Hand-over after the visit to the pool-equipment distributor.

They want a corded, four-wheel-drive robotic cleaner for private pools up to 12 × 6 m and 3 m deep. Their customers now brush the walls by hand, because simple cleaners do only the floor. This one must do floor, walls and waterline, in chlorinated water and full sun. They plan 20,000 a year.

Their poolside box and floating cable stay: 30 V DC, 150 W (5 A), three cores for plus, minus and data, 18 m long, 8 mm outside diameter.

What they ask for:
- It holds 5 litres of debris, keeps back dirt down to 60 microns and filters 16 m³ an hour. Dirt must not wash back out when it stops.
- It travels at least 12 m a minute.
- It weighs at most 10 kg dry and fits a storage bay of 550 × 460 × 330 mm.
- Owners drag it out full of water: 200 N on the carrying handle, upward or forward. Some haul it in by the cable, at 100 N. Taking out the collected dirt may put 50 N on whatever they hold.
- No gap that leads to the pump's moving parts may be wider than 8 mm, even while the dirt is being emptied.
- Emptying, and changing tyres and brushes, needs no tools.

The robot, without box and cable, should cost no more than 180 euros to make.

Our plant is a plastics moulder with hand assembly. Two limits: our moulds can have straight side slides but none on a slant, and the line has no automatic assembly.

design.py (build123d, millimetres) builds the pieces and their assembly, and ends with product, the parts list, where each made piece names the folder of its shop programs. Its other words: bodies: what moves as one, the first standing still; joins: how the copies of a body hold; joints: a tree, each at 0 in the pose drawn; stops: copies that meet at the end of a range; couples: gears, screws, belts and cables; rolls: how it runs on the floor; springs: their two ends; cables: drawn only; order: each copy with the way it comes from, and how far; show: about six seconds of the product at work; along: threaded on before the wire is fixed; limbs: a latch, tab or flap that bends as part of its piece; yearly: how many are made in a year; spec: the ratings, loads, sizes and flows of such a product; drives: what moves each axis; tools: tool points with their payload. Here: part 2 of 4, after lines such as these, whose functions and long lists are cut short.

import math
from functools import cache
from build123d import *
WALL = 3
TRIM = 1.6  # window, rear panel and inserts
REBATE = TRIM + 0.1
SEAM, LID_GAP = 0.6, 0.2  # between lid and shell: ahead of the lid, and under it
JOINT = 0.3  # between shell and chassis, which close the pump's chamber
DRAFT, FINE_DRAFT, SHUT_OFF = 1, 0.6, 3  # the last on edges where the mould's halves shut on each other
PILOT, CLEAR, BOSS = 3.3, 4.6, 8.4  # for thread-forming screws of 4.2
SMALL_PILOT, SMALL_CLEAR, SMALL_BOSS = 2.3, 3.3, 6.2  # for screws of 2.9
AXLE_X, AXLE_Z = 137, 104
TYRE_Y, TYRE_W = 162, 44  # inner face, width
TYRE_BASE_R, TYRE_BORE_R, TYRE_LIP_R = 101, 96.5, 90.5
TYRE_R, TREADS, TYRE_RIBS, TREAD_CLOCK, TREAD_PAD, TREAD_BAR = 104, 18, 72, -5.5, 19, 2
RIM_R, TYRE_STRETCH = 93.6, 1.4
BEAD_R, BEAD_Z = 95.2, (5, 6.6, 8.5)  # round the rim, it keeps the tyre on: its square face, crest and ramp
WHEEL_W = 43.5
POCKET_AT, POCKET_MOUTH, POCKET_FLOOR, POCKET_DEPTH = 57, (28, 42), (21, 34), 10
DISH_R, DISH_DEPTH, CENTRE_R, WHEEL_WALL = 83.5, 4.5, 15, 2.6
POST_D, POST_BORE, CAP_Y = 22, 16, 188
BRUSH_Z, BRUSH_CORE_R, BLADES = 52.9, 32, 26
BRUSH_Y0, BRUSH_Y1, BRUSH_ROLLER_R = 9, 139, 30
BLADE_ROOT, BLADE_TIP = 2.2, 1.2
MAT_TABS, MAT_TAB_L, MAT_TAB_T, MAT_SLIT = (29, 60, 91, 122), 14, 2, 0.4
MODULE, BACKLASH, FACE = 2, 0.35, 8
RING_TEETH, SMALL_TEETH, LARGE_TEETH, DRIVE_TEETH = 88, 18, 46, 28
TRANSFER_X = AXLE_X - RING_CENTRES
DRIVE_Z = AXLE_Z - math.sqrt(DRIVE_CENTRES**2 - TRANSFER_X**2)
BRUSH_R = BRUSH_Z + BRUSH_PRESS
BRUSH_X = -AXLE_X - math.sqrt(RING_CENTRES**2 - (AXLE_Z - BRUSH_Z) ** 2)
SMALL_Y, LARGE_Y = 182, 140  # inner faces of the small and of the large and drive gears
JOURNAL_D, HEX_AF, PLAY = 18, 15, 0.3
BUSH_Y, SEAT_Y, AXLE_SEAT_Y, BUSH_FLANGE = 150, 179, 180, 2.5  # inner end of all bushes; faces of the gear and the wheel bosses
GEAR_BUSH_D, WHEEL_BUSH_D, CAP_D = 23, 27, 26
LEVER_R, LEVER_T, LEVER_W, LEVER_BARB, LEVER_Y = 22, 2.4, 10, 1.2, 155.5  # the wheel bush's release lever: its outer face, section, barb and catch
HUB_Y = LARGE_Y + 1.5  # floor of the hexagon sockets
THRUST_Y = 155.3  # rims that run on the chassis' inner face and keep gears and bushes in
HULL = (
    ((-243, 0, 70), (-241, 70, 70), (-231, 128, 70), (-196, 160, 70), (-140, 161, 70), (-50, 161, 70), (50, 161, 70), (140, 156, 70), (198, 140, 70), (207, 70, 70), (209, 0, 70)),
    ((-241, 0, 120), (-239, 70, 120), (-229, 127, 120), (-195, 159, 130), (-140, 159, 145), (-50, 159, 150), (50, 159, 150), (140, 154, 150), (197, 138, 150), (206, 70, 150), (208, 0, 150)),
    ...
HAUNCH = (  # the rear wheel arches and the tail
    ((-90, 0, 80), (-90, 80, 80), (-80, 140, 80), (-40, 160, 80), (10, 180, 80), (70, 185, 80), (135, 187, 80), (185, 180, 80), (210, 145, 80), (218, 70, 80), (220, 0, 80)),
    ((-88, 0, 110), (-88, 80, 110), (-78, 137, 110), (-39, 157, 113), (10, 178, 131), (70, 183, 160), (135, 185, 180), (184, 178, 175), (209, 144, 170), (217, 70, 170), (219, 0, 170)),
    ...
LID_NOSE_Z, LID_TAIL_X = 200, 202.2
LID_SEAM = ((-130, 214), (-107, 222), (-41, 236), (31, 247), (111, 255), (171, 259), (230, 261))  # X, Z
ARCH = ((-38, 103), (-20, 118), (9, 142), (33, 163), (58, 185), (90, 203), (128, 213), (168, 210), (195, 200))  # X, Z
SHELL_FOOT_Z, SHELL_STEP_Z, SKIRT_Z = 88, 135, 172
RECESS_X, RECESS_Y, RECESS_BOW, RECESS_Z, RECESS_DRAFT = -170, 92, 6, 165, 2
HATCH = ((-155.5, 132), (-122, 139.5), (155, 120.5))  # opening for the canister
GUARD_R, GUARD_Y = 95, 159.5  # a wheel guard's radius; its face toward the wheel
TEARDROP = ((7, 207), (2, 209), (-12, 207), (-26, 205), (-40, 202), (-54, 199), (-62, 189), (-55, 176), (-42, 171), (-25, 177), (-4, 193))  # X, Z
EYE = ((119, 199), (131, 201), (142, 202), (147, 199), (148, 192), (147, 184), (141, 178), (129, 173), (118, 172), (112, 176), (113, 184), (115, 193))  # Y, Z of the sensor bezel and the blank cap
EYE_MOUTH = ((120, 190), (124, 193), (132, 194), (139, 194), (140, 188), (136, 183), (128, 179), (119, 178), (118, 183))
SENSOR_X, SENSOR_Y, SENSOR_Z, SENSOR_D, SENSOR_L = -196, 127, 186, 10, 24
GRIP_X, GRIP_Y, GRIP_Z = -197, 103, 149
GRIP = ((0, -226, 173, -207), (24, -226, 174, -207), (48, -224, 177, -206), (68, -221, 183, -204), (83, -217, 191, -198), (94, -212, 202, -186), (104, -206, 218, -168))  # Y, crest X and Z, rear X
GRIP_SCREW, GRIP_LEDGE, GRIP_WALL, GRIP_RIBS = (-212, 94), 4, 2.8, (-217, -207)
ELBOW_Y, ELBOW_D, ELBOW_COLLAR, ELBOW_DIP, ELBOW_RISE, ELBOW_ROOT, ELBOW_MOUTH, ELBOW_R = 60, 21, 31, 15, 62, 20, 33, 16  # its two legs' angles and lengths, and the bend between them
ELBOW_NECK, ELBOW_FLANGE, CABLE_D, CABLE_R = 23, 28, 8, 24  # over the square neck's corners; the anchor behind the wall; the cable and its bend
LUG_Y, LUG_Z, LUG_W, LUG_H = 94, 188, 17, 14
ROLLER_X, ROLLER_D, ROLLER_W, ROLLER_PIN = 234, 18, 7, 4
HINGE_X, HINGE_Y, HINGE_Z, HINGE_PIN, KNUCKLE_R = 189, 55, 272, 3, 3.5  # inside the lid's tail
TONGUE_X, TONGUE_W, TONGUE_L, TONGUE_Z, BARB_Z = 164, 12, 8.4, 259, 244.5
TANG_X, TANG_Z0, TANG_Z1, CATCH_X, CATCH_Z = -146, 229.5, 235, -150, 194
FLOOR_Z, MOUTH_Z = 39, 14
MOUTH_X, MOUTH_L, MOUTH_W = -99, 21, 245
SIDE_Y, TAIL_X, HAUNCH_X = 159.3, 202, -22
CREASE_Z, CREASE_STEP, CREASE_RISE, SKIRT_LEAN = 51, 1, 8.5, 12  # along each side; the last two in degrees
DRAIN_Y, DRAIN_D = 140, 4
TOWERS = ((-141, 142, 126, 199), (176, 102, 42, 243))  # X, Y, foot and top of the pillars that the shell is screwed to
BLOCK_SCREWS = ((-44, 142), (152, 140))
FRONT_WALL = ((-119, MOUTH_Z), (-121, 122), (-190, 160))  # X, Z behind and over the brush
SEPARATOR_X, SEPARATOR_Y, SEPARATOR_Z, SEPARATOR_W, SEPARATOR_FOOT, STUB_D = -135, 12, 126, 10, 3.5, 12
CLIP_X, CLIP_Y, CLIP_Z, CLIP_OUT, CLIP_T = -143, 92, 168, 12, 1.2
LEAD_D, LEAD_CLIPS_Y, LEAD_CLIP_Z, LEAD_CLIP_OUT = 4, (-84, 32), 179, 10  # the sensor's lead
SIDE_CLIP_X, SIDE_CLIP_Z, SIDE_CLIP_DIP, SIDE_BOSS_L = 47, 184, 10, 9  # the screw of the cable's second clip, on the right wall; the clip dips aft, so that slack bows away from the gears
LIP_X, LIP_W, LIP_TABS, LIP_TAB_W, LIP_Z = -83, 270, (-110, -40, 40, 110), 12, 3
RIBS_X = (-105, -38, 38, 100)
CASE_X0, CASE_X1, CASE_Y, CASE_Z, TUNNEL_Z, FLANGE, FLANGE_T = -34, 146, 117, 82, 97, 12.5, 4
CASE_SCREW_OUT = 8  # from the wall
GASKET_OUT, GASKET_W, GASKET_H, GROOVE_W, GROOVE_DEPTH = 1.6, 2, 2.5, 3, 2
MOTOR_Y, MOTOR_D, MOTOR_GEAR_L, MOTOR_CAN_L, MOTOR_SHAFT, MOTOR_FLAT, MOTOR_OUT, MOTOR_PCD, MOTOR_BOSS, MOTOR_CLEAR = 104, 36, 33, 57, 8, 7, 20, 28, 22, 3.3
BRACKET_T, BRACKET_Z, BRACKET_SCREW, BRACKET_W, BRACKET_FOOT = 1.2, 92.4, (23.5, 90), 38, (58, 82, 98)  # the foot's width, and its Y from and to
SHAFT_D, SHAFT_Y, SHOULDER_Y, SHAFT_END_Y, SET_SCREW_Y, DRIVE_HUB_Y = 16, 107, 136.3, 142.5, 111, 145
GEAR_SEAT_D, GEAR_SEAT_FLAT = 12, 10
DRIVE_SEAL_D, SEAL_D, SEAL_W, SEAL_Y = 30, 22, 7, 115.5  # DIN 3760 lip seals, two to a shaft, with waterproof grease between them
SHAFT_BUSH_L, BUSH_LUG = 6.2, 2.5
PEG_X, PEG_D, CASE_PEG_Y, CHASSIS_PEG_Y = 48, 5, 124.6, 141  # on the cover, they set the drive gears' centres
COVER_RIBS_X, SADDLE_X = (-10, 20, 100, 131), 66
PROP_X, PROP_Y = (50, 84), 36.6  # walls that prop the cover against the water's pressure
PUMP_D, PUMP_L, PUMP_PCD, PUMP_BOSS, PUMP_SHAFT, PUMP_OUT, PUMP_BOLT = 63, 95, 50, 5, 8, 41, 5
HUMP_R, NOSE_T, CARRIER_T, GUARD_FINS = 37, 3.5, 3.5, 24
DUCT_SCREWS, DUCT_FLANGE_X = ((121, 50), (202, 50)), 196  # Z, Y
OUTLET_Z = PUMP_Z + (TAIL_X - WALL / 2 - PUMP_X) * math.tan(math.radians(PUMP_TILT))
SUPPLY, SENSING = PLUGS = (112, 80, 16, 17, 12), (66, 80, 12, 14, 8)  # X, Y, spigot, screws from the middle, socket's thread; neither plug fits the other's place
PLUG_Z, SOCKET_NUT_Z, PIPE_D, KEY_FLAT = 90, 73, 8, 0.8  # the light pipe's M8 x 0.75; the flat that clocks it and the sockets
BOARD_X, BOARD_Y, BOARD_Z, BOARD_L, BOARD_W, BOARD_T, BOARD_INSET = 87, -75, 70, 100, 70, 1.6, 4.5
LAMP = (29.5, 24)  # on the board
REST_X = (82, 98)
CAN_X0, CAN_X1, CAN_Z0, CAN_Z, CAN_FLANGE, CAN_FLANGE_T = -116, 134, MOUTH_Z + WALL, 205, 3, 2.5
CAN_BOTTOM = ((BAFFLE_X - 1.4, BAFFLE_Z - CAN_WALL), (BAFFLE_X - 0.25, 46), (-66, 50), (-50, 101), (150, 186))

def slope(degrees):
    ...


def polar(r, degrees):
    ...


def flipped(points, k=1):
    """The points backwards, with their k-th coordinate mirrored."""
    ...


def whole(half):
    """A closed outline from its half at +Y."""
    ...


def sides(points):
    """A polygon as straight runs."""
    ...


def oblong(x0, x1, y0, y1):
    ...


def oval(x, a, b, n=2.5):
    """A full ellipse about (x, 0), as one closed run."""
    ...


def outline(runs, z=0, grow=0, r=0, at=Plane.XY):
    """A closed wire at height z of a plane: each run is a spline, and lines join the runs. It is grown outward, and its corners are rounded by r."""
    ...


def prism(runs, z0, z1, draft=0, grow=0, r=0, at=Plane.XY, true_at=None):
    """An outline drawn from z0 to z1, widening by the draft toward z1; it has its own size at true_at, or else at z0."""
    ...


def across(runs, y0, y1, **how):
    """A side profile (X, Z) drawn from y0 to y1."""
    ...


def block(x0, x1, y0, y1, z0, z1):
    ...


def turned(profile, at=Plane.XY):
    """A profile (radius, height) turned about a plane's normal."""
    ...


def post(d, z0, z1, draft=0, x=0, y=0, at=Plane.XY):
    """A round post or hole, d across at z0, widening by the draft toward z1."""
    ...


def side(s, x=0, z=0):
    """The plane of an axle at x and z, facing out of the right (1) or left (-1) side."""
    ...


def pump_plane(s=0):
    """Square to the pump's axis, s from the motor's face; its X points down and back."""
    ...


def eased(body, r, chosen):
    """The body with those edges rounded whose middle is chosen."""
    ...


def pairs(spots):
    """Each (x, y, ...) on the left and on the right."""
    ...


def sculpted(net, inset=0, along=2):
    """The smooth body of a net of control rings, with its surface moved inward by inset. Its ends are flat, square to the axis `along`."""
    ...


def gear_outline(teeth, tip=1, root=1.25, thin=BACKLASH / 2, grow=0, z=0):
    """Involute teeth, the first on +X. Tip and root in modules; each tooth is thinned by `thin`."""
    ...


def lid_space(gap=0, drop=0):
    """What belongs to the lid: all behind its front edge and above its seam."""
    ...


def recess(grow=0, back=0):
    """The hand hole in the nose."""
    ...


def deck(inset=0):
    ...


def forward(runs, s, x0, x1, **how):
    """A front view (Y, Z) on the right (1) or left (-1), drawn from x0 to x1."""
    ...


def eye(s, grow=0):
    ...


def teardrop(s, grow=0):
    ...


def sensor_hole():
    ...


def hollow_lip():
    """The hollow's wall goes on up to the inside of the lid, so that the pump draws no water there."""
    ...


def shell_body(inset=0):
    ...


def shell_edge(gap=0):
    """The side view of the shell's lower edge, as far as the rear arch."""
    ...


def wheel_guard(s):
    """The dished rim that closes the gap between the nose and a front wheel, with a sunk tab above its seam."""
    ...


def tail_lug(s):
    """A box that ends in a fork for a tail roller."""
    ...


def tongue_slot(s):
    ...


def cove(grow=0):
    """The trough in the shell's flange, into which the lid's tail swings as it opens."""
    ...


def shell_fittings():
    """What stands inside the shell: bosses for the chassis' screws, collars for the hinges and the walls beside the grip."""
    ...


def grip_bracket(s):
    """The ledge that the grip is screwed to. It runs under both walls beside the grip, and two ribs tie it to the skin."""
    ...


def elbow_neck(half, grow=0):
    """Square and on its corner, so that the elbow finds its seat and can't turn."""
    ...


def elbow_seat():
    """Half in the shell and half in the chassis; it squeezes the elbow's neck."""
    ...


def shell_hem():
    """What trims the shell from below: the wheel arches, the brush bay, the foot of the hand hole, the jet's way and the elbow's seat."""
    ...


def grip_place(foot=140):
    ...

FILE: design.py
@cache
def make_shell():
    with BuildPart() as shell:
        add(shell_body())
        add([*(wheel_guard(s) for s in (-1, 1)), *(tail_lug(s) for s in (-1, 1))])
        add(shell_body(WALL).cut(lid_space(SEAM, LID_GAP + WALL) & block(-148, 300, -200, 200, 150, 340)).cut(*cove(WALL)).cut(*shell_fittings()), mode=Mode.SUBTRACT)  # hollow, under a flange that the lid lies on
        add(lid_space(SEAM, LID_GAP), mode=Mode.SUBTRACT)
        add(cove(), mode=Mode.SUBTRACT)
        add(prism(sides(whole(HATCH)), 170, 275, DRAFT, true_at=230), mode=Mode.SUBTRACT)
        for cut in (*shell_hem(), grip_place()):
            add(cut, mode=Mode.SUBTRACT)
        for s in (-1, 1):
            add(teardrop(s, 0.1) - sculpted(HULL, REBATE), mode=Mode.SUBTRACT)
            add(eye(s, 0.15) - sculpted(HULL, REBATE), mode=Mode.SUBTRACT)
            add(grip_bracket(s))
            add(block(TONGUE_X - 7.5, TONGUE_X + 13, s * HINGE_Y - TONGUE_W / 2, s * HINGE_Y + TONGUE_W / 2, TONGUE_Z - 2.5, TONGUE_Z))  # seat of a hinge
            add([tongue_slot(s), post(CLEAR, GRIP_Z - 5, GRIP_Z + 1, 0, GRIP_SCREW[0], s * GRIP_SCREW[1])], mode=Mode.SUBTRACT)
        add(sensor_hole(), mode=Mode.SUBTRACT)
        add(hollow_lip())
        add(across(sides([(CATCH_X + x, CATCH_Z + z) for x, z in ((-8, 4.8), (-1.2, 1), (-1.2, 3.5), (-8, 8))]), -12, 12))  # the latch's catch, square to its pull
        for x, y in pairs([(-110, 146), (120, 132)]):
            add(post(6, lid_seat(x) - 2, lid_seat(x), 0, x, y) - lid_space(0.05, 0.05))  # pads that the lid rests on
        add([post(PILOT, top - 1, top + 12.5, 0, x, y) for x, y, _, top in pairs(TOWERS)], mode=Mode.SUBTRACT)
        with Locations(*[(ROLLER_X, s * LUG_Y, LUG_Z) for s in (-1, 1)]):
            Cylinder((ROLLER_PIN + PLAY) / 2, LUG_W + 2, rotation=(90, 0, 0), mode=Mode.SUBTRACT)  # the smooth ends of the rollers' pins run here
    return shell.part


def lid_seat(x):
    (x0, z0), (x1, z1) = next(pair for pair in zip(LID_SEAM, LID_SEAM[1:]) if pair[1][0] >= x)
    return z0 + (z1 - z0) * (x - x0) / (x1 - x0) + 0.2


def side_insert(s):
    with BuildPart() as insert:
        add(sculpted(HULL) & teardrop(s, -0.2))
        add(sculpted(HULL, TRIM), mode=Mode.SUBTRACT)
        add(block(-70, min(x for x, _ in TEARDROP) + 0.5, -170, 170, 170, 210), mode=Mode.SUBTRACT)  # a flat for the gate
    return insert.part


def make_left_insert():
    return side_insert(-1)


def make_right_insert():
    return side_insert(1)


def make_corner_cap():
    with BuildPart() as cap:
        add(sculpted(HULL) & eye(1, -0.15))
        add(sculpted(HULL, TRIM), mode=Mode.SUBTRACT)
        add(block(-240, -170, 100, 160, 160, min(z for _, z in EYE) + 0.4), mode=Mode.SUBTRACT)  # a flat for the gate
    return cap.part


def make_sensor_bezel():
    """A bright, stepped rim round a pocket, with the sensor's socket behind it."""
    at = Plane((0, -SENSOR_Y, SENSOR_Z), (0, 1, 0), (1, 0, 0))
    with BuildPart() as bezel:
        add(sculpted(HULL, -1.5) & eye(-1, -0.05))
        add(eye(-1, -2) - sculpted(HULL, -0.7), mode=Mode.SUBTRACT)
        add(eye(-1, -3.6) - sculpted(HULL, 0.1), mode=Mode.SUBTRACT)
        add(sculpted(HULL, TRIM) - forward([EYE_MOUTH], -1, SENSOR_X + 2, -232, draft=DRAFT, grow=1.8, true_at=-206), mode=Mode.SUBTRACT)
        add(forward([EYE_MOUTH], -1, SENSOR_X, -232, draft=3, grow=-0.3, true_at=-206), mode=Mode.SUBTRACT)
        add(post(SENSOR_D + 3.6, SENSOR_X + 7, SENSOR_X + 1, DRAFT, at=at))
        add(turned([(0, -1), (SENSOR_D / 2 + 0.02, -1), (SENSOR_D / 2 + 0.09, 5.8), (SENSOR_D / 2 + 0.55, 7.1), (0, 7.1)], at.offset(SENSOR_X)), mode=Mode.SUBTRACT)  # with a lead-in for the O-ring
        add(block(-240, -170, -160, -100, 160, min(z for _, z in EYE) + 0.4), mode=Mode.SUBTRACT)  # a flat for the gate
    return bezel.part


def grip_body(inset=0):
    """A saddle cut from the nose: its front is the hull's own surface."""
    sections = []
    for y, crest, top, rear in (*flipped(GRIP[1:], 0), *GRIP):
        foot, high, deep = GRIP_Z - bool(inset), top - GRIP_Z, rear - crest
        points = [(-252, top - 4 - inset), (crest, top - inset), (rear - 0.3 * deep - 0.6 * inset, top - 0.2 * high - 0.8 * inset), (rear - 0.05 * deep - inset, GRIP_Z + 0.4 * high), (rear - inset, foot)]
        curve = Edge.make_spline([(x, y, z) for x, z in points], [(10, 0, 2), (0.02 * high, 0, -0.4 * high)], parameters=[0, 2.4, 3.8, 4.9, 5.9], scale=False)
        sections.append(Wire([curve, Edge.make_line(curve @ 1, (-252, y, foot)), Edge.make_line((-252, y, foot), curve @ 0)]))
    return Solid.make_loft(sections) & prism(oblong(-300, GRIP_X, -GRIP_Y, GRIP_Y), 140, 230, -FINE_DRAFT, -inset, true_at=GRIP_Z) & deck(inset)


def make_grip():
    x, y = GRIP_SCREW
    bosses = [post(BOSS, GRIP_Z, 225, FINE_DRAFT, x, s * y) for s in (-1, 1)]
    ribs = [prism(rib, GRIP_Z, 225, FINE_DRAFT) for s in (-1, 1) for rib in (oblong(-250, x, s * y - 0.7, s * y + 0.7), oblong(x - 0.7, x + 0.7, s * y, s * 110))]
    with BuildPart() as grip:
        add(grip_body())
        add(eased(grip_body(2.5), 1.2, lambda p: p.Z > GRIP_Z).cut(*bosses, *ribs), mode=Mode.SUBTRACT)
        add([post(PILOT + 0.1, GRIP_Z - 1, GRIP_Z + 41, -FINE_DRAFT, x, s * y) for s in (-1, 1)], mode=Mode.SUBTRACT)
    return grip.part


def elbow_way(radius, inside=0):
    """The middle line of the elbow, from just ahead of the wall, or of its cable, from behind it, to the mouth."""
    (down_x, down_z), (up_x, up_z) = polar(1, 180 + ELBOW_DIP), polar(1, 180 - ELBOW_RISE)
    root, corner = Vector(down_x, 0, down_z) * -inside, Vector(down_x, 0, down_z) * ELBOW_ROOT
    return Wire(FilletPolyline(root, corner, corner + Vector(up_x, 0, up_z) * ELBOW_MOUTH, radius=radius, mode=Mode.PRIVATE).edges())


def tube(d, way):
    return Solid.sweep(Face(Wire.make_circle(d / 2, Plane(way @ 0, (0, 1, 0), way % 0))), way)


def make_elbow():
    """Moulded over the bent cable, so that the pull on the cable goes through its inner flange into the wall."""
    way, cable, seat = elbow_way(ELBOW_R, -4), elbow_way(CABLE_R, 12), WALL / 2 + 0.5
    square = lambda t: Plane(way @ t, (0, 1, 0), way % t)
    collar = [Wire.make_circle(ELBOW_COLLAR / 2, Plane((x, 0, -1), (0, 1, 0), (-1, 0, 0))) for x in (-seat, -seat - 1.2)] + [Wire.make_circle(ELBOW_D / 2 + 0.4, square(0).offset(5.5))]
    with BuildPart() as elbow:
        add(tube(ELBOW_D, way) - block(-seat - 1, 10, -20, 20, -20, 20))
        add(Solid.make_loft(collar, ruled=True))
        add([elbow_neck(seat), turned([(0, seat), (ELBOW_FLANGE / 2, seat), (ELBOW_FLANGE / 2, seat + 3), (ELBOW_FLANGE / 2 - 1, seat + 4), (0, seat + 4)], Plane.YZ)])
        add(turned([(0, -2.5), (CABLE_D / 2, -2.5), (ELBOW_D / 2 - 3, 0), (ELBOW_D / 2 - 1.2, 0), (ELBOW_D / 2 + 0.5, -1.7), (ELBOW_D / 2 + 0.5, 1), (0, 1)], square(1)), mode=Mode.SUBTRACT)  # a bell mouth
        add(tube(CABLE_D, cable), mode=Mode.SUBTRACT)
    return elbow.part


@cache
def make_tail_roller():
    with BuildPart() as roller:
        with BuildSketch(Plane.XZ):
            with Locations((ROLLER_D / 2 - 1.6, 0)):
                RectangleRounded(3.2, ROLLER_W, 1.5)
            with Locations((ROLLER_PIN / 2, 0)):
                Rectangle(2.2, LUG_W - 7, align=(Align.MIN, Align.CENTER))
                Rectangle(5, 2.6, align=(Align.MIN, Align.CENTER))
        revolve(axis=Axis.Z)
    return roller.part


# ---------------------------------------------------------------- Wheels, gears and brushes: Z points out of the robot's side


def pocket(k, grow=0):
    """One of the wheel's three oval pockets, coved at its floor and eased at its mouth."""
    floor = WHEEL_W - POCKET_DEPTH
    size = lambda z, cove: [a + (b - a) * (z - floor) / POCKET_DEPTH + 1.2 * grow - cove for a, b in zip(POCKET_FLOOR, POCKET_MOUTH)]
    levels = ((0, 1.8), (0.4, 0.6), (1.5, 0), (POCKET_DEPTH - 1, 0), (POCKET_DEPTH - 0.3, -0.4), (POCKET_DEPTH + 0.3, -1.6))
    return Rot(0, 0, 120 * k) * Solid.make_loft([outline(oval(POCKET_AT, *size(floor + up, cove)), floor + up - grow * (up < 2)) for up, cove in levels], ruled=True)


def dish_edge(z, inset):
    """The outline of the sunk web between the pockets' rims; its three arms end in round horns."""
    rims = [Rot(0, 0, 120 * k) * Face(outline(oval(POCKET_AT, *POCKET_MOUTH), z, 3 + inset)) for k in range(3)]
    web = Face(Wire.make_circle(DISH_R - inset, Plane.XY.offset(z))).cut(*rims).face()
    return web.fillet_2d(4.4 - inset, [v for v in web.vertices() if abs(math.hypot(v.X, v.Y) - DISH_R + inset) < 0.01]).outer_wire()


def dish():
    floor, top = WHEEL_W - DISH_DEPTH, WHEEL_W + 0.5
    well = turned([(CENTRE_R - 1, top), (CENTRE_R + 1, floor + 2.2), (50, floor + 1.8), (DISH_R + 1, floor), (DISH_R + 1, top)])
    return Solid.make_loft([dish_edge(floor - 0.1, 2.2), dish_edge(top + 0.1, 0)], ruled=True) & well


def post_r(y):
    """The radius of the wheel's journal, which tapers for the mould."""
    return POST_D / 2 - slope(FINE_DRAFT) * (AXLE_SEAT_Y - y)


@cache
def make_wheel():
    top, end, thrust, cap = WHEEL_W, BUSH_Y - PLAY - TYRE_Y, AXLE_SEAT_Y + BUSH_FLANGE + PLAY - TYRE_Y, CAP_Y - TYRE_Y
    rim, under, low = lambda z: RIM_R - slope(FINE_DRAFT) * abs(z - BEAD_Z[0]), top - 1.6 - WHEEL_WALL, top - DISH_DEPTH - WHEEL_WALL + 0.2
    face, crest, ramp = BEAD_Z
    with BuildPart() as wheel:
        add(turned([(0, 0), (rim(0), 0), (RIM_R, face), (BEAD_R, face), (BEAD_R, crest), (rim(ramp), ramp), (rim(top - 5), top - 5),
                    (TYRE_LIP_R - 0.1, top - 4.9), (TYRE_LIP_R - 0.3, top - 0.6), (TYRE_LIP_R - 0.9, top), (CENTRE_R - 2.5, top), (CENTRE_R - 5, top - 1.1), (0, top - 1.6)]))
        gaps = Solid.make_loft([gear_outline(RING_TEETH, 1.25, 0.9, -BACKLASH, slope(FINE_DRAFT) * (SMALL_Y - TYRE_Y - 2 - z), z) for z in (-1, top - 2.2)], ruled=True)
        web = turned([(0, under), (CENTRE_R - 3, under), (CENTRE_R, under - 0.7), (50, under - 1.1), (DISH_R - 3, low), (RIM_R, low + 0.5), (RIM_R, top), (0, top)])
        web &= Solid.make_loft([dish_edge(low - 1, 0.2), dish_edge(top + 1, -1.5)], ruled=True)
        shoulder = turned([(TYRE_LIP_R - 2, low), (RIM_R, low - 2), (RIM_R, top), (TYRE_LIP_R - 2.3, top)])
        add(gaps.cut(web, shoulder).cut(*(pocket(k, WHEEL_WALL) for k in range(3))), mode=Mode.SUBTRACT)  # hollow, with the ring of inner teeth
        add([dish(), *(pocket(k) for k in range(3))], mode=Mode.SUBTRACT)
        add(turned([(POST_BORE / 2 + 0.5, end), (post_r(BUSH_Y) - 0.6, end), (post_r(BUSH_Y + 1), end + 1.3), (post_r(TYRE_Y + under + 1), under + 1), (POST_BORE / 2 - 0.1, under + 1)]))  # journal
        add(block(-POST_D, POST_D, -1.65, 1.65, end, end + 3), mode=Mode.SUBTRACT)  # notches for the cap's lugs
        add(turned([(PILOT / 2, cap), (BOSS / 2, cap), (BOSS / 2 + 0.2, under + 1), (PILOT / 2, under + 1)]))
        for k in range(6):
            add(Rot(0, 0, 60 * k + 30) * prism(oblong(POST_D / 2 - 1, 16.5, -0.8, 0.8), thrust, under + 0.5, FINE_DRAFT))  # ribs that run on the bush's flange
            add(Rot(0, 0, 60 * k + TREAD_CLOCK + 180 / TYRE_RIBS) * prism(oblong(RIM_R - 1, BEAD_R - 0.2, -1.2, 1.2), crest - 1, top - 8, -FINE_DRAFT))  # keys between the tyre's ribs
    return wheel.part


def tread():
    """One pitch of the tread, facing +X: a round pad on the middle band, two thin cross bars and a nub at each edge."""
    root, middle = TYRE_BASE_R - 2, TYRE_W / 2
    with BuildPart() as pitch:
        with BuildSketch(Plane.YZ.offset(root)):
            with Locations((0, middle)):
                Circle(TREAD_PAD / 2 + 0.5)
        extrude(amount=5.1, taper=6)
        with BuildSketch(Plane.XY.offset(middle)):
            with PolarLocations(root + 3, 2, -7.5, 30):
                Rectangle(6, TREAD_BAR)
        extrude(amount=middle - 3, both=True, taper=DRAFT)
        for s in (-1, 1):
            nub = [(root, middle + s * 13), (TYRE_R - 1.6, middle + s * 16.5), (TYRE_R - 1.6, middle + s * 19), (root, middle + s * 19)]
            add(across(sides(nub), -0.8, 0.8))
    return pitch.part


@cache
def make_tyre():
    lip, middle = WHEEL_W - 4.9, TYRE_W / 2
    crown = turned([(TYRE_BASE_R - 2, 3), (TYRE_R - 1.4, 3), (TYRE_R - 0.4, middle - 11), (TYRE_R, middle - 5), (TYRE_R, middle + 5), (TYRE_R - 0.4, middle + 11), (TYRE_R - 2, TYRE_W - 3), (TYRE_BASE_R - 2, TYRE_W - 3)])
    pitch = tread() & crown
    with BuildPart() as tyre:
        with BuildSketch(Plane.XZ):
            with BuildLine():
                Polyline((TYRE_BASE_R - 3.5, TYRE_W), (TYRE_LIP_R + 1, TYRE_W), (TYRE_LIP_R, TYRE_W - 1), (TYRE_LIP_R, lip + 0.1), (TYRE_BORE_R - 0.4, lip + 0.1), (TYRE_BORE_R, 0), (TYRE_BASE_R - 0.8, 0),
                         (TYRE_BASE_R, middle - 4.5), (TYRE_R - 0.35, middle - 4),
                         (TYRE_R - 0.35, middle - 0.6), (TYRE_R - 0.05, middle), (TYRE_R - 0.35, middle + 0.6),  # the fine line along the band, where the mould parts
                         (TYRE_R - 0.35, middle + 4), (TYRE_BASE_R, middle + 4.5),
                         (TYRE_BASE_R - 0.3, TYRE_W - 4), (TYRE_BASE_R - 0.9, TYRE_W - 3.8), (TYRE_BASE_R - 0.9, TYRE_W - 3))
                RadiusArc((TYRE_BASE_R - 0.9, TYRE_W - 3), (TYRE_BASE_R - 3.5, TYRE_W), -3.2)
            make_face()
        revolve(axis=Axis.Z)
        with PolarLocations(0, TREADS, 1e-3):
            add(pitch)
        with BuildSketch(*[Plane.YZ.rotated((0, 0, k * 360 / TREADS)).offset(TYRE_R - 2.4) for k in range(TREADS)]):
            with Locations((0, middle)):
                Circle(2.2)
        extrude(amount=4, mode=Mode.SUBTRACT)
        grip, (face, crest, ramp) = RIM_R - TYRE_STRETCH, BEAD_Z
        rib = [(TYRE_BORE_R + 1, 0), (TYRE_BORE_R + 1, lip + 0.5), (grip - 0.3, lip + 0.5), (grip, ramp + 2), (BEAD_R + 0.1, crest + 0.3)]  # stretched over the rim, the ribs grip it
        hook = [(BEAD_R + 0.1, face - 0.2), (RIM_R - 0.3, face - 0.2), (RIM_R - 0.3, 2), (RIM_R + 0.8, 0)]  # every third hooks behind its bead
        add([Rot(0, 0, k * 360 / TYRE_RIBS) * across(sides(rib + ([(BEAD_R + 0.2, 0)] if k % 3 else hook)), -1.7, 1.7) for k in range(TYRE_RIBS)])
    return tyre.part


def bush_keys(grow=0):
    return [Rot(0, 0, 90 + 120 * k) * prism(oblong(WHEEL_BUSH_D / 2 - 1, WHEEL_BUSH_D / 2 + 1.5, -1.4, 1.4), AXLE_SEAT_Y + grow, AXLE_SEAT_Y - 12 - grow, -FINE_DRAFT, grow) for k in range(3)]


def bush(d, seat, bore):
    """A flanged bush that goes in from outside; its bore has the journal's taper."""
    end = seat + BUSH_FLANGE
    outer = d / 2 - slope(FINE_DRAFT) * (seat - BUSH_Y)
    return turned([(bore(BUSH_Y), BUSH_Y), (outer - 0.5, BUSH_Y), (outer + slope(FINE_DRAFT), BUSH_Y + 1), (d / 2, seat), (d / 2 + 3, seat), (d / 2 + 3, end), (bore(end) + 0.6, end), (bore(end - 0.6), end - 0.6)])


@cache
def make_wheel_bush():
    """It goes into the chassis with its wheel. The lever's barb catches behind the side wall; a finger presses it in, and the wheel pulls off."""
    end, tip, inner = AXLE_SEAT_Y + BUSH_FLANGE, BUSH_Y + 0.5, LEVER_R - LEVER_T
    lever = [(WHEEL_BUSH_D / 2 + 1, AXLE_SEAT_Y), (inner - 1.3, AXLE_SEAT_Y), (inner - 0.3, AXLE_SEAT_Y - 1), (inner, tip), (LEVER_R - 0.8, tip), (LEVER_R + LEVER_BARB, LEVER_Y - 0.8), (LEVER_R + LEVER_BARB, LEVER_Y),
             (LEVER_R, LEVER_Y), (LEVER_R - 0.3, end - 1), (LEVER_R - 1.3, end), (WHEEL_BUSH_D / 2 + 1, end)]
    with BuildPart() as part:
        add(bush(WHEEL_BUSH_D, AXLE_SEAT_Y, lambda y: post_r(y) + PLAY / 2))
        add(bush_keys())
        add(across(sides(flipped(lever, 0)), -LEVER_W, LEVER_W) & prism(oblong(-2 * LEVER_R, 0, -LEVER_W / 2, LEVER_W / 2), end, BUSH_Y, -FINE_DRAFT))
    return part.part


def journal_r(y):
    return JOURNAL_D / 2 + slope(FINE_DRAFT) * (y - BUSH_Y)


@cache
def make_gear_bush():
    with BuildPart() as part:
        add(bush(GEAR_BUSH_D, SEAT_Y, lambda y: journal_r(y) + PLAY / 2))
    return part.part


@cache
def make_wheel_cap():
    """The inner half of the wheel's bushing: keyed and screwed into the journal, it keeps the bush on the wheel and passes through the chassis' bore."""
    face = BUSH_Y - PLAY
    with BuildPart() as cap:
        add(turned([(5.8, face - 2.5), (CAP_D / 2 - 0.8, face - 2.5), (CAP_D / 2, face - 1.7), (CAP_D / 2, face), (POST_BORE / 2 + 0.2, face), (POST_BORE / 2 - 0.3, CAP_Y - 1),
                    (POST_BORE / 2 - 1, CAP_Y), (CLEAR / 2, CAP_Y), (CLEAR / 2, CAP_Y - 2.5), (5.2, CAP_Y - 2.5)]))
        add([block(s * 7, s * 10.2, -1.5, 1.5, face, face + 2.6) for s in (-1, 1)])
    return cap.part


def hexagon(z0, z1, draft, grow=0):
    return prism(sides([polar(HEX_AF / math.sqrt(3), 60 * k) for k in range(6)]), z0, z1, draft, grow)


def toothed(teeth, z):
    return Solid.extrude(Face(gear_outline(teeth, z=z)), (0, 0, FACE))


@cache
def make_small_gear():
    """Its shank runs in a bush, and its hexagon is driven by a large gear or drives a brush roller."""
    shoulder, top = BUSH_Y - PLAY, SMALL_Y + FACE
    with BuildPart() as gear:
        add(toothed(SMALL_TEETH, SMALL_Y))
        add(post(2 * journal_r(shoulder), shoulder, SMALL_Y, FINE_DRAFT))
        add(hexagon(HUB_Y, shoulder, FINE_DRAFT))
        add(turned([(0, HUB_Y - 1), (CLEAR / 2, HUB_Y - 1), (CLEAR / 2, HUB_Y + 2.5), (5, HUB_Y + 2.5), (5.2, shoulder + 2), (6, shoulder + 3), (6.4, SMALL_Y + 2.6), (13, SMALL_Y + 2.6), (13.2, top), (0, top)]), mode=Mode.SUBTRACT)
    return gear.part


def drive_hub():
    """The hub of the large gear and of the brush roller: a hexagon socket over a screw boss, in a thrust rim."""
    end = BUSH_Y - 0.5
    return [turned([(0, HUB_Y - 11.5), (BOSS / 2, HUB_Y - 11.5), (BOSS / 2 + 0.2, HUB_Y - 2.5), (11, HUB_Y - 2.5), (11.2, HUB_Y + 1), (11, end), (0, end)]),
            turned([(14.1, HUB_Y), (16.9, HUB_Y), (16.7, THRUST_Y), (14.3, THRUST_Y)])]


def drive_socket():
    return [hexagon(HUB_Y, BUSH_Y, FINE_DRAFT, 0.06), post(PILOT, HUB_Y - 12, HUB_Y + 1)]


@cache
def make_large_gear():
    rim = MODULE * (LARGE_TEETH / 2 - 1.25) - 2.4
    with BuildPart() as gear:
        add(toothed(LARGE_TEETH, LARGE_Y))
        add([post(2 * rim, LARGE_Y + 1.3, LARGE_Y - 1, DRAFT), post(2 * rim, LARGE_Y + 4.1, LARGE_Y + FACE + 1, DRAFT)], mode=Mode.SUBTRACT)
        add(drive_hub())
        add(drive_socket(), mode=Mode.SUBTRACT)
    return gear.part


def d_bore(d, flat, z0, z1, draft=0):
    """A shaft or hole with a flat toward +X."""
    return post(d, z0, z1, draft) - prism(oblong(flat - d / 2, d, -d, d), z0, z1, -draft)


@cache
def make_drive_gear():
    rim = MODULE * (DRIVE_TEETH / 2 - 1.25) - 2.4
    with BuildPart() as gear:
        add(toothed(DRIVE_TEETH, LARGE_Y))
        add(post(2 * rim, LARGE_Y + 2.8, LARGE_Y + FACE + 1, DRAFT), mode=Mode.SUBTRACT)
        add(turned([(0, SHOULDER_Y + 0.2), (8.6, SHOULDER_Y + 0.2), (8.8, LARGE_Y + 1), (8.6, DRIVE_HUB_Y), (0, DRIVE_HUB_Y)]))
        add(turned([(13.1, SHOULDER_Y + 0.2), (14.7, SHOULDER_Y + 0.2), (14.8, LARGE_Y + 1), (13, LARGE_Y + 1)]))  # a rim that keeps the shaft's bush in
        add([d_bore(GEAR_SEAT_D + 0.1, GEAR_SEAT_FLAT + 0.1, SHOULDER_Y, SHAFT_END_Y), post(4.3, SHAFT_END_Y, DRIVE_HUB_Y)], mode=Mode.SUBTRACT)
    return gear.part


def roller_r(y):
    return BRUSH_ROLLER_R - slope(FINE_DRAFT) * (y - BRUSH_Y0)


def mat_slots():
    """In the roller, for the tabs on both edges of the mat."""
    half = MAT_TAB_T + MAT_SLIT / 2 + 0.1
    return [block(BRUSH_ROLLER_R - 7, BRUSH_ROLLER_R + 1, -half, half, y - MAT_TAB_L / 2 - 0.3, y + MAT_TAB_L / 2 + 0.3) for y in MAT_TABS]

@cache
def make_brush_roller():
    y0, y1 = BRUSH_Y0 + 0.5, HUB_Y + 0.3
    with BuildPart() as roller:
        add(turned([(roller_r(y0), y0), (roller_r(y1 - 1), y1 - 1), (roller_r(y1) - 1, y1), (0, y1), (0, y1 - 2.8), (roller_r(y1 - 2.8) - 2.5, y1 - 2.8), (roller_r(y0) - 2.5, y0)]))
        add(drive_hub())
        add([*drive_socket(), *mat_slots()], mode=Mode.SUBTRACT)
        with Locations((0, 0, y1)), PolarLocations(21.5, 3):
            Cylinder(3.5, 8, mode=Mode.SUBTRACT)  # it floods and drains
    return roller.part


@cache
def make_roller_end():
    """Pressed into the roller's open end; its stub runs in the separator."""
    y = BRUSH_Y0 + 0.5
    seat = lambda y: roller_r(y) - 2.5 + 0.03
    with BuildPart() as end:
        add(turned([(0, 0.4), (STUB_D / 2 - 0.6, 0.4), (STUB_D / 2 - 0.06, 1), (STUB_D / 2, y - 2.5), (BRUSH_ROLLER_R, y - 2.5), (BRUSH_ROLLER_R, y), (seat(y), y), (seat(y + 9), y + 9), (seat(y) - 0.8, y + 10),
                    (seat(y) - 2.2, y + 10), (seat(y) - 2.4, y), (STUB_D / 2 - 2.2, y), (STUB_D / 2 - 2.4, 2.6), (0, 2.6)]))
        inner = lambda edge: abs(edge.arc_center.Z - y) < 0.01 and edge.radius < seat(y) - 1
        fillet(end.edges().filter_by(GeomType.CIRCLE).filter_by(inner), 1.2)
    return end.part


def mat_tab(y, s):
    """On one edge of the mat; its barb catches inside the roller."""
    edge, back, inside = MAT_SLIT / 2, MAT_SLIT / 2 + MAT_TAB_T, roller_r(y + MAT_TAB_L / 2) - 2.9
    profile = [(BRUSH_CORE_R - 1, edge), (BRUSH_CORE_R - 1, back), (inside, back), (inside, back + 0.9), (inside - 2.5, back - 0.6), (inside - 2.5, edge)]
    return prism(sides([(r, s * a) for r, a in profile]), y - MAT_TAB_L / 2, y + MAT_TAB_L / 2)


@cache
def make_brush_mat():
    """A wear part: it is drawn round the roller in place, and the tabs on its two edges are pushed into the roller's slots."""
    y0, y1, r = BRUSH_Y0 + 0.5, BRUSH_Y1, BRUSH_CORE_R
    blade = prism(sides(whole([(r - 1, BLADE_ROOT / 2), (BRUSH_R, BLADE_TIP / 2)])), y0, y1)
    blade &= across(sides([(r - 2, y0), (BRUSH_R - 4, y0), (BRUSH_R + 1, y0 + 5), (BRUSH_R + 1, y1 - 5), (BRUSH_R - 4, y1), (r - 2, y1)]), -5, 5)
    with BuildPart() as mat:
        add(turned([(roller_r(y0) - 0.6, y0), (r, y0), (r, y1), (roller_r(y1) - 0.6, y1)]))
        add(block(0, r + 1, -MAT_SLIT / 2, MAT_SLIT / 2, y0, y1), mode=Mode.SUBTRACT)
        with PolarLocations(0, BLADES, 180 / BLADES):
            add(blade)
        add([mat_tab(y, s) for y in MAT_TABS for s in (-1, 1)])
    return mat.part


def between(a, b, t):
    return tuple(p + (q - p) * t for p, q in zip(a, b))


@cache
def make_separator():
    """About the brushes' axis: a head for both stubs, a web that bears on the chassis behind and above it, and a foot for two screws."""
    x, z = SEPARATOR_X - BRUSH_X, SEPARATOR_Z - BRUSH_Z
    head, (low, corner, high) = [polar(29, a) for a in range(150, 291, 35)], FRONT_WALL
    back = [(wall_x - 0.1 - BRUSH_X, wall_z - 0.1 - BRUSH_Z) for wall_x, wall_z in (between(low, corner, 0.3), corner, between(corner, high, 0.6))]
    shape = [head, *sides(back)]
    with BuildPart() as separator:
        for s in (-1, 1):
            add(across(shape, 0, s * SEPARATOR_W / 2, draft=-DRAFT))
        for s in (-1, 1):
            add(across(shape, s * 1.4, s * SEPARATOR_W, draft=DRAFT, grow=-2.8), mode=Mode.SUBTRACT)
        add([across(oblong(x - 6, x + 5, z - SEPARATOR_FOOT, z), 0, s * (SEPARATOR_Y + 6), draft=-FINE_DRAFT, true_at=-s * SEPARATOR_Y) for s in (-1, 1)])
        with BuildSketch(Plane.XZ):
            Circle(STUB_D / 2 + 3)
        extrude(amount=BRUSH_Y0 - 2.3, both=True, taper=DRAFT)
        add([post(STUB_D + 0.25, 0, s * 8, FINE_DRAFT, at=Plane.XZ) for s in (-1, 1)], mode=Mode.SUBTRACT)
        add([post(CLEAR, z - SEPARATOR_FOOT - 0.2, z + 0.2, 0, x, s * SEPARATOR_Y) for s in (-1, 1)], mode=Mode.SUBTRACT)
    return separator.part


# ---------------------------------------------------------------- Chassis


def side_wall_y(z, inset=WALL):
    """A side wall's inner face, or its outer one without inset."""
    return SIDE_Y - 1.55 * inset + slope(FINE_DRAFT) * z * bool(inset)


def tub(inset=0):
    """The chassis' outside, or its inside if inset. Slides form the side faces, so only the inner ones lean."""
    front = [(RECESS_X + RECESS_BOW * (y / RECESS_Y) ** 2, y) for y in (-175, -90, 0, 90, 175)]
    corner = [(150, 175), (178, 150), (194, 115), (TAIL_X, 66)]
    plan = prism([front, corner, flipped(corner)], 0, 300, DRAFT, -inset, true_at=RECESS_Z)
    profile = sides([(-80, MOUTH_Z), (-58, FLOOR_Z), (167, FLOOR_Z), (215, 108), (215, 290), (FRONT_WALL[-1][0], 290), *FRONT_WALL[::-1]])
    walls = prism(sides([(s * side_wall_y(z, inset), z) for s, z in ((-1, 0), (1, 0), (1, 295), (-1, 295))]), -200, 220, at=Plane.YZ)
    body = plan & across(profile, -200, 200, grow=-inset) & walls
    for s in (-1, 1):  # the skirts step and lean in below a crease that rises toward the tail
        below = lambda lean, sunk: post(900, -sunk, 200, at=Plane((0, s * SIDE_Y, CREASE_Z), z_dir=(slope(CREASE_RISE) * slope(lean), s, -slope(lean))))
        body -= below(SKIRT_LEAN, 1.35 * inset) if inset else below(SKIRT_LEAN, CREASE_STEP) & below(2.5 * SKIRT_LEAN, 0)
    return body


def cheek(s):
    """The side wall carried on forward, round the brush's bearing."""
    with BuildPart() as plate:
        add(post(2 * GUARD_R, 150, SIDE_Y, at=side(s, -AXLE_X, AXLE_Z)) & block(-240, -119.5, -200, 200, MOUTH_Z, SHELL_STEP_Z - JOINT))
        add(forward(sides([(0, 0), (156.8, 0), (156.8 - 140 * slope(FINE_DRAFT) - 0.1, 150), (0, 150)]), s, -250, -100), mode=Mode.SUBTRACT)
    return plate.part


def tower(x, y, foot, top, inset=0):
    """A hollow pillar, cored from below, with a screw's head under its top."""
    return post(14.4 - 2 * inset, top - 1.2 * inset, foot - 12 * bool(inset), DRAFT, x, y)


def bearing_seats():
    """(X, Z, the boss' face, the bush's diameter) along one side."""
    return [*((e * AXLE_X, AXLE_Z, AXLE_SEAT_Y, WHEEL_BUSH_D) for e in (-1, 1)), *((x, z, SEAT_Y, GEAR_BUSH_D) for x, z in ((-TRANSFER_X, AXLE_Z), (TRANSFER_X, AXLE_Z), (BRUSH_X, BRUSH_Z)))]


def bearing_bores(s):
    """The gear bushes are pressed in. The wheel bushes slide in, with ways for their keys and a window for their lever."""
    bores = [post(d + (0.15 if d == WHEEL_BUSH_D else -0.05), seat, BUSH_Y, -FINE_DRAFT, at=side(s, x, z)) for x, z, seat, d in bearing_seats()]
    window = block(-LEVER_R - 0.1, LEVER_T + LEVER_BARB + 0.3 - LEVER_R, -LEVER_W / 2, LEVER_W / 2, LEVER_Y - 1, SIDE_Y + 1)
    return bores + [on_wheel_bush(s, e) * way for e in (-1, 1) for way in (*bush_keys(0.1), window)]


def tail_holes():
    """The jet's outlet, and the holes for the duct's screws."""
    outlet = [[(43.5 * c, OUTLET_Z + 51 * h) for c, h in (polar(1, 30 * k) for k in range(12))]]
    return [forward(outlet, 1, TAIL_X - 6, TAIL_X + 4), *(post(PILOT, TAIL_X - 6, TAIL_X + 9, 0, y, z, Plane.YZ) for z, y in pairs(DUCT_SCREWS))]


def chassis_rim(gap=JOINT):
    """What trims the chassis from above. Its walls follow the shell all round, without a gasket: the hull floods and drains, and about a quarter of the pump's water comes in by its seams."""
    above = [*shell_edge(JOINT), *sides([(ARCH[0][0], ARCH[0][1] - 0.5), (HAUNCH_X, 115.5), (HAUNCH_X, 300), (-290, 300)])]
    nose = prism(oblong(-200, -130, -155.6, 155.6), 100, 240, -FINE_DRAFT, true_at=135) & deck(WALL + gap)
    tail = block(HAUNCH_X, 270, -240, 240, 110, 300) - sculpted(HAUNCH, WALL + gap)
    hand_hole = [prism(oblong(-205, -155, -86, 86), RECESS_Z - 0.2, 260, SHUT_OFF), recess(WALL + JOINT) & block(-280, -150, -110, 110, RECESS_Z - 0.2, 260), prism(oblong(-205, -155, -98, 98), LID_NOSE_Z - 0.6, 260, SHUT_OFF)]
    notch = prism(oblong(-170, -152, -SENSOR_Y - 2.1, -SENSOR_Y + 2.1), SENSOR_Z - 2.3, 240, SHUT_OFF)  # for the sensor's lead
    return [across(above, -240, 240) - nose, tail, *hand_hole, elbow_seat(), notch]


def clip_seats():
    """(Y, Z) of the bosses for the cable's clip and the lead's."""
    return [(CLIP_Y, CLIP_Z), *((y, LEAD_CLIP_Z) for y in LEAD_CLIPS_Y)]


def clip_cores(grow=0):
    """They hollow these bosses from below."""
    return [post(CLEAR + grow, z - 14, 120, FINE_DRAFT, CLIP_X, y) for y, z in clip_seats()]


def side_clip_hole():
    """Through the right wall and its boss, which stands under the shell's haunch."""
    return post(PILOT, side_wall_y(SIDE_CLIP_Z) - 1, SIDE_Y + SIDE_BOSS_L + 1, at=side(1, SIDE_CLIP_X, SIDE_CLIP_Z))


def block_opening():
    x0, x1, y = CASE_X0 - FLANGE - 1, CASE_X1 + FLANGE + 1, CASE_Y + FLANGE + 1
    return sides(whole([(x0, y), (-33, y), (-33, 149.5), (33, 149.5), (33, y), (x1, y)]))


@cache
def make_chassis():
    separator_screws = pairs([(SEPARATOR_X, SEPARATOR_Y)])
    inside = [tower(*spot) for spot in pairs(TOWERS)]
    inside += [post(BOSS, FLOOR_Z + 15, FLOOR_Z, FINE_DRAFT, x, y) for x, y in pairs(BLOCK_SCREWS)]
    inside += [*(post(BOSS, SEPARATOR_Z + 18, 120, FINE_DRAFT, x, y) for x, y in separator_screws), *(post(BOSS - 0.6, z, 120, FINE_DRAFT, CLIP_X, y) for y, z in clip_seats())]
    snout = prism(snout_plan(), MOUTH_Z, 60, 1.2, 0.25, true_at=CAN_Z0)
    guides = [*(oblong(x - 1, x + 1, s * 122, s * 134) for x in (-103, -93) for s in (-1, 1)), *(oblong(*x, y - 1, y + 1) for x in ((-120, -110), (-87, -60)) for y in (-75, -20, 20, 75))]
    inside += [prism(rib, CAN_Z0 + 20, MOUTH_Z, DRAFT) - snout for rib in guides]  # they guide the canister's snout
    inside += [prism(oblong(x - 0.9, x + 0.9, s * 151.5, s * 165), 140, MOUTH_Z, FINE_DRAFT) for x in RIBS_X for s in (-1, 1)]  # they stiffen the walls between the bearings
    with BuildPart() as chassis:
        add(tub())
        add(eased(tub(WALL), WALL / 2, lambda p: p.Z < 280).cut(*inside), mode=Mode.SUBTRACT)
        add([cheek(s) for s in (-1, 1)])
        for cut in chassis_rim():
            add(cut, mode=Mode.SUBTRACT)
        add([post(BOSS + 0.2, SEPARATOR_Z, SEPARATOR_Z + 9, FINE_DRAFT, x, y) for x, y in separator_screws])
        add([prism(oblong(-126, -117, s * (SEPARATOR_W / 2 + 0.9), s * (SEPARATOR_W / 2 + 2.1)), 44, 130, FINE_DRAFT) - tub(1.5) for s in (-1, 1)])  # the separator's web stands between them
        for s in (-1, 1):
            add([post(d + 6.4, seat, SIDE_Y - 1, DRAFT, at=side(s, x, z)) for x, z, seat, d in bearing_seats()])
            add(bearing_bores(s), mode=Mode.SUBTRACT)
        add([post(BOSS, TAIL_X + 7.5, TAIL_X - 1.5, DRAFT, y, z, Plane.YZ) for z, y in pairs(DUCT_SCREWS)])
        add(post(BOSS, SIDE_Y + SIDE_BOSS_L, SIDE_Y - 1, DRAFT, at=side(1, SIDE_CLIP_X, SIDE_CLIP_Z)))
        add([*tail_holes(), side_clip_hole()], mode=Mode.SUBTRACT)
        add([prism(block_opening(), FLOOR_Z - 1, FLOOR_Z + WALL + 1, r=4), *peg_holes(CHASSIS_PEG_Y, WALL)], mode=Mode.SUBTRACT)
        add(prism(oblong(MOUTH_X - MOUTH_L / 2, MOUTH_X + MOUTH_L / 2, -MOUTH_W / 2, MOUTH_W / 2), MOUTH_Z - 1, CAN_Z0 + 1, r=5), mode=Mode.SUBTRACT)
        add([block(LIP_X - 1, LIP_X + 1, y - LIP_TAB_W / 2 - 0.2, y + LIP_TAB_W / 2 + 0.2, MOUTH_Z - 1, CAN_Z0 + 0.5) for y in LIP_TABS], mode=Mode.SUBTRACT)
        add([post(DRAIN_D, MOUTH_Z - 1, CAN_Z0 + 1, 0, MOUTH_X, s * DRAIN_Y) for s in (-1, 1)], mode=Mode.SUBTRACT)  # they drain the well
        add([tower(*spot, 2.4) for spot in pairs(TOWERS)], mode=Mode.SUBTRACT)
        add([post(CLEAR, top - 5, top + 1, 0, x, y) for x, y, _, top in pairs(TOWERS)], mode=Mode.SUBTRACT)
        add([post(PILOT, FLOOR_Z - 1, FLOOR_Z + 16, 0, x, y) for x, y in pairs(BLOCK_SCREWS)], mode=Mode.SUBTRACT)
        add([*(post(PILOT, SEPARATOR_Z - 1, SEPARATOR_Z + 19, 0, x, y) for x, y in separator_screws), *(post(PILOT, z + 1, z - 15, 0, CLIP_X, y) for y, z in clip_seats())], mode=Mode.SUBTRACT)
        add(clip_cores(), mode=Mode.SUBTRACT)
    return chassis.part


@cache
def make_inlet_lip():
    """A soft scraper behind the mouth; four barbed tabs are pulled through the chassis."""
    low = LIP_Z - MOUTH_Z
    with BuildPart() as lip:
        with BuildSketch(Plane.XZ):
            Polygon((-3, 0), (-3, -1.6), (-0.4, -2.4), (2.6, low), (3.6, low), (2.4, -1.6), (2.4, 0), align=None)
        extrude(amount=LIP_W / 2, both=True)
        with BuildSketch(*[Plane.XZ.offset(y) for y in LIP_TABS]):
            Polygon((-0.9, 0), (0.9, 0), (0.9, WALL + 3), (0, WALL + 3), (-1.7, WALL + 0.5), (-1.7, WALL), (-0.9, WALL), align=None)
        extrude(amount=LIP_TAB_W / 2, both=True)
    return lip.part




def case_plan():
    return oblong(CASE_X0, CASE_X1, -CASE_Y, CASE_Y)


def case_screws():
    x0, x1, y = CASE_X0 - CASE_SCREW_OUT, CASE_X1 + CASE_SCREW_OUT, CASE_Y + CASE_SCREW_OUT
    return pairs([(-25, y), (27, y), (80, y), (133, y), *((x, k * CASE_Y / 5) for x in (x0, x1) for k in (1.4, 4))])


def board_screws():
    return [(a * (BOARD_L / 2 - BOARD_INSET), b * (BOARD_W / 2 - BOARD_INSET)) for a in (-1, 1) for b in (-1, 1)]


def case_body(inset=0):
    """A low box, a tunnel over the traction motors and a slanting hump over the pump motor."""
    r, foot = HUMP_R - inset, FLOOR_Z - bool(inset)
    with BuildPart() as hump:
        with BuildSketch(pump_plane(NOSE_T * (1 - inset / WALL))):
            with BuildLine():
                arch = CenterArc((0, 0), r, 92, 176)
                Polyline(arch @ 0, (150, r + 5.3), (150, -r - 5.3), arch @ 1)
            make_face()
        extrude(amount=-150)
    plan = prism(case_plan(), foot, 170, -DRAFT, -inset, 8 - inset, true_at=FLOOR_Z)
    box = block(-60, 200, -150, 150, 0, CASE_Z - inset)
    tunnel = across(sides([(-60, 0), (35 - inset, 0), (33 - inset, TUNNEL_Z - inset), (-60, TUNNEL_Z - inset)]), -150, 150)
    return plan & box.fuse(tunnel, hump.part)


def can_bottom_z(x):
    (x0, z0), (x1, z1) = CAN_BOTTOM[-2:]
    return z0 + (z1 - z0) * (x - x0) / (x1 - x0)


def seal_seat(at):
    """For two lip seals and the shaft's bush, with a lead-in and a notch for the bush's lug."""
    r, end = DRIVE_SEAL_D / 2 - 0.025, SEAL_Y + 2 * SEAL_W + SHAFT_BUSH_L
    return at * (turned([(0, SEAL_Y), (r, SEAL_Y), (r, end - 0.8), (r + 0.4, end), (0, end)]) + block(r - 1, r + 4, -1.65, 1.65, end - BUSH_LUG - 0.1, end))


def peg_holes(y, high):
    """For the cover's pegs: round on the right, and a slot on the left for the mouldings' shrinkage."""
    r, top = PEG_D / 2 + 0.03, FLOOR_Z + high
    return [post(2 * r, top, FLOOR_Z, FINE_DRAFT, PEG_X, y), prism(oblong(PEG_X - r, PEG_X + r, -y - r - 0.7, -y + r + 0.7), top, FLOOR_Z, FINE_DRAFT, r=2)]


def pump_can(grow):
    return post(PUMP_D + 2 * grow, -PUMP_L - 2, 0, at=pump_plane())


@cache
def case_moulding():
    pad = (CASE_Z - WALL - 3, CASE_Z - WALL + 1)
    at_root = lambda p: abs(p.Z - FLOOR_Z - FLANGE_T) < 0.01 and CASE_X0 < p.X < CASE_X1 and abs(p.Y) < CASE_Y
    with BuildPart() as case:
        add(eased(case_body() + prism(case_plan(), FLOOR_Z, FLOOR_Z + FLANGE_T, -DRAFT, FLANGE, 14), WALL / 2, at_root))
        add(prism(oblong(*REST_X, -1.2, 1.2), 175, 130, DRAFT) & across(sides([(70, 100), (110, 100), (110, can_bottom_z(110)), (70, can_bottom_z(70))]), -5, 5))  # the canister's tail rests here
        keel = prism(oblong(28, 62, -0.7, 0.7), 100, 140, FINE_DRAFT) & (pump_can(5) - pump_can(0.1))  # over the pump motor's tail, against a knock
        add(eased(case_body(WALL), WALL / 2, lambda p: p.Z > FLOOR_Z) - keel, mode=Mode.SUBTRACT)
        add(peg_holes(CASE_PEG_Y, FLANGE_T), mode=Mode.SUBTRACT)
        add(prism(case_plan(), FLOOR_Z, FLOOR_Z + GROOVE_DEPTH, 0, GASKET_OUT + GROOVE_W / 2, 9.6 + GROOVE_W / 2) - prism(case_plan(), FLOOR_Z - 1, FLOOR_Z + 5, 0, GASKET_OUT - GROOVE_W / 2, 9.6 - GROOVE_W / 2), mode=Mode.SUBTRACT)
        add([post(BOSS - 0.6, FLOOR_Z + 14, FLOOR_Z + 1, FINE_DRAFT, x, y) for x, y in case_screws()])
        add([post(PILOT - 0.15, FLOOR_Z + 14, FLOOR_Z, FINE_DRAFT, x, y) for x, y in case_screws()], mode=Mode.SUBTRACT)
        for s in (-1, 1):
            at = side(s, 0, DRIVE_Z)
            add(post(DRIVE_SEAL_D + 6, SEAL_Y + 2 * SEAL_W + SHAFT_BUSH_L, CASE_Y - 2, DRAFT, at=at))
            add([seal_seat(at), post(SHAFT_D + 1, CASE_Y - 6, SEAL_Y + 1, at=at)], mode=Mode.SUBTRACT)
            add(prism(oblong(*PROP_X, s * PROP_Y - 0.9, s * PROP_Y + 0.9), FLOOR_Z, pad[1], FINE_DRAFT))
        for x, y in pairs([(s * BRACKET_SCREW[0], BRACKET_SCREW[1]) for s in (-1, 1)]):  # blind bosses, so that the case stays tight
            add(post(BOSS, BRACKET_Z + 15, BRACKET_Z, FINE_DRAFT, x, y))
            add(post(PILOT, BRACKET_Z - 1, BRACKET_Z + 12.6, 0, x, y), mode=Mode.SUBTRACT)
        for x, y in board_screws():
            add(post(SMALL_BOSS, BOARD_Z, pad[1], FINE_DRAFT, BOARD_X + x, BOARD_Y + y))
            add(post(SMALL_PILOT, BOARD_Z - 1, CASE_Z - 2.4, 0, BOARD_X + x, BOARD_Y + y), mode=Mode.SUBTRACT)
        for x, y, d, out, thread in PLUGS:
            add([post(d + 6.4, PLUG_Z, CASE_Z - 1, DRAFT, x, y), post(thread + 6, SOCKET_NUT_Z, pad[1], DRAFT, x, y)])
            add([post(d + 0.1, CASE_Z - 3, PLUG_Z + 1, FINE_DRAFT, x, y), Pos(x, y) * d_bore(thread + 0.2, thread + 0.15 - KEY_FLAT, CASE_Z - 3, SOCKET_NUT_Z, FINE_DRAFT)], mode=Mode.SUBTRACT)
            for s in (-1, 1):
                add([post(BOSS, PLUG_Z, CASE_Z - 1, DRAFT, x, y + s * out), post(BOSS - 1, pad[0] + 1.5, pad[1], DRAFT, x, y + s * out)])
                add(post(PILOT, CASE_Z - 2.2, PLUG_Z + 1, 0, x, y + s * out), mode=Mode.SUBTRACT)
    return case.part


def pump_screws():
    return [polar(PUMP_PCD / 2, 45 + 90 * k) for k in range(4)]


def nose_holes():
    """(X, Y, diameter) on the pump's plane. They are drilled after moulding, since the shop's moulds have no slanting slides."""
    return [(0, 0, SEAL_D + 0.1), *((x, y, PUMP_BOLT + 0.3) for x, y in pump_screws())]


@cache
def make_block_case():
    with BuildPart() as case:
        add(case_moulding())
        add([post(d, -1, NOSE_T + 1, 0, x, y, pump_plane()) for x, y, d in nose_holes()], mode=Mode.SUBTRACT)
    return case.part


def lamp_spot():
    """Under the board's status lamp."""
    return BOARD_X + LAMP[0], BOARD_Y - LAMP[1]


def cover_plan():
    return oblong(CASE_X0 - 20, CASE_X1 + 19, -149, 149)


@cache
def make_block_cover():
    """It closes the case, and the chassis' opening round it."""
    with BuildPart() as cover:
        add(prism(cover_plan(), FLOOR_Z - WALL, FLOOR_Z, r=8))
        with BuildSketch(Plane.XY.offset(FLOOR_Z - WALL)):
            with Locations(((CASE_X0 + CASE_X1) / 2, 0)):
                with GridLocations(1, 44, 1, 5):
                    Rectangle(CASE_X1 - CASE_X0, 2.4)
        extrude(amount=-4, taper=2)  # skids
        with BuildSketch(Plane.XY.offset(FLOOR_Z)):
            with Locations(*[(x, 0) for x in COVER_RIBS_X]):
                Rectangle(2.4, 2 * CASE_Y - 12)
            with Locations(*pairs([(x, 75) for x in (47, 74)])):
                Rectangle(2.4, 72)
        extrude(amount=5, taper=2)  # ribs against the water's pressure
        with Locations(*[(x, y, FLOOR_Z) for x, y in (*case_screws(), *pairs(BLOCK_SCREWS))]):
            Hole(CLEAR / 2, WALL + 1)
        add(prism(oblong(SADDLE_X - 1.3, SADDLE_X + 1.3, -27, 27), FLOOR_Z, FLOOR_Z + 20, -DRAFT) - pump_can(0.05))  # a saddle under the pump motor's tail
        with Locations(*pairs([(PEG_X, y, FLOOR_Z) for y in (CASE_PEG_Y, CHASSIS_PEG_Y)])):
            add(turned([(1, 0), (PEG_D / 2, 0), (PEG_D / 2 - 0.04, 3), (PEG_D / 2 - 0.7, 4.5), (1.1, 4.5)]))
        add(Pos(*lamp_spot()) * d_bore(PIPE_D + 0.3, PIPE_D + 0.25 - KEY_FLAT, FLOOR_Z - WALL, FLOOR_Z), mode=Mode.SUBTRACT)
    return cover.part


@cache
def make_case_seal():
    with BuildPart() as seal:
        add(prism(case_plan(), 0, GASKET_H, 0, GASKET_OUT + GASKET_W / 2, 9.6 + GASKET_W / 2))
        add(prism(case_plan(), -1, GASKET_H + 1, 0, GASKET_OUT - GASKET_W / 2, 9.6 - GASKET_W / 2), mode=Mode.SUBTRACT)
    return seal.part


def motor_screws():
    return [polar(MOTOR_PCD / 2, 45 + 90 * k) for k in range(4)]


@cache
def make_motor_bracket():
    """About the gearbox's face, which looks toward +Y."""
    t, top, (wide, y0, y1) = BRACKET_T, BRACKET_Z - DRIVE_Z, BRACKET_FOOT
    with BuildPart() as bracket:
        with BuildSketch(Plane.YZ):
            with BuildLine():
                FilletPolyline((t, -BRACKET_W / 2), (t, top), (y1 - MOTOR_Y, top), radius=2 * t)
                FilletPolyline((0, -BRACKET_W / 2), (0, top - t), (y1 - MOTOR_Y, top - t), radius=t)
                Line((0, -BRACKET_W / 2), (t, -BRACKET_W / 2))
                Line((y1 - MOTOR_Y, top), (y1 - MOTOR_Y, top - t))
            make_face()
        extrude(amount=BRACKET_W / 2, both=True)
        with BuildSketch(Plane.XY.offset(top)):
            with Locations((0, (y0 + y1) / 2 - MOTOR_Y)):
                Rectangle(wide, y1 - y0)
            with Locations(*[(s * BRACKET_SCREW[0], BRACKET_SCREW[1] - MOTOR_Y) for s in (-1, 1)]):
                Circle(CLEAR / 2, mode=Mode.SUBTRACT)
        extrude(amount=-t)
        with BuildSketch(Plane.XZ):
            Circle(MOTOR_BOSS / 2 + 0.05)
            with Locations(*motor_screws()):
                Circle(MOTOR_CLEAR / 2)
        extrude(amount=-t, mode=Mode.SUBTRACT)
    return bracket.part
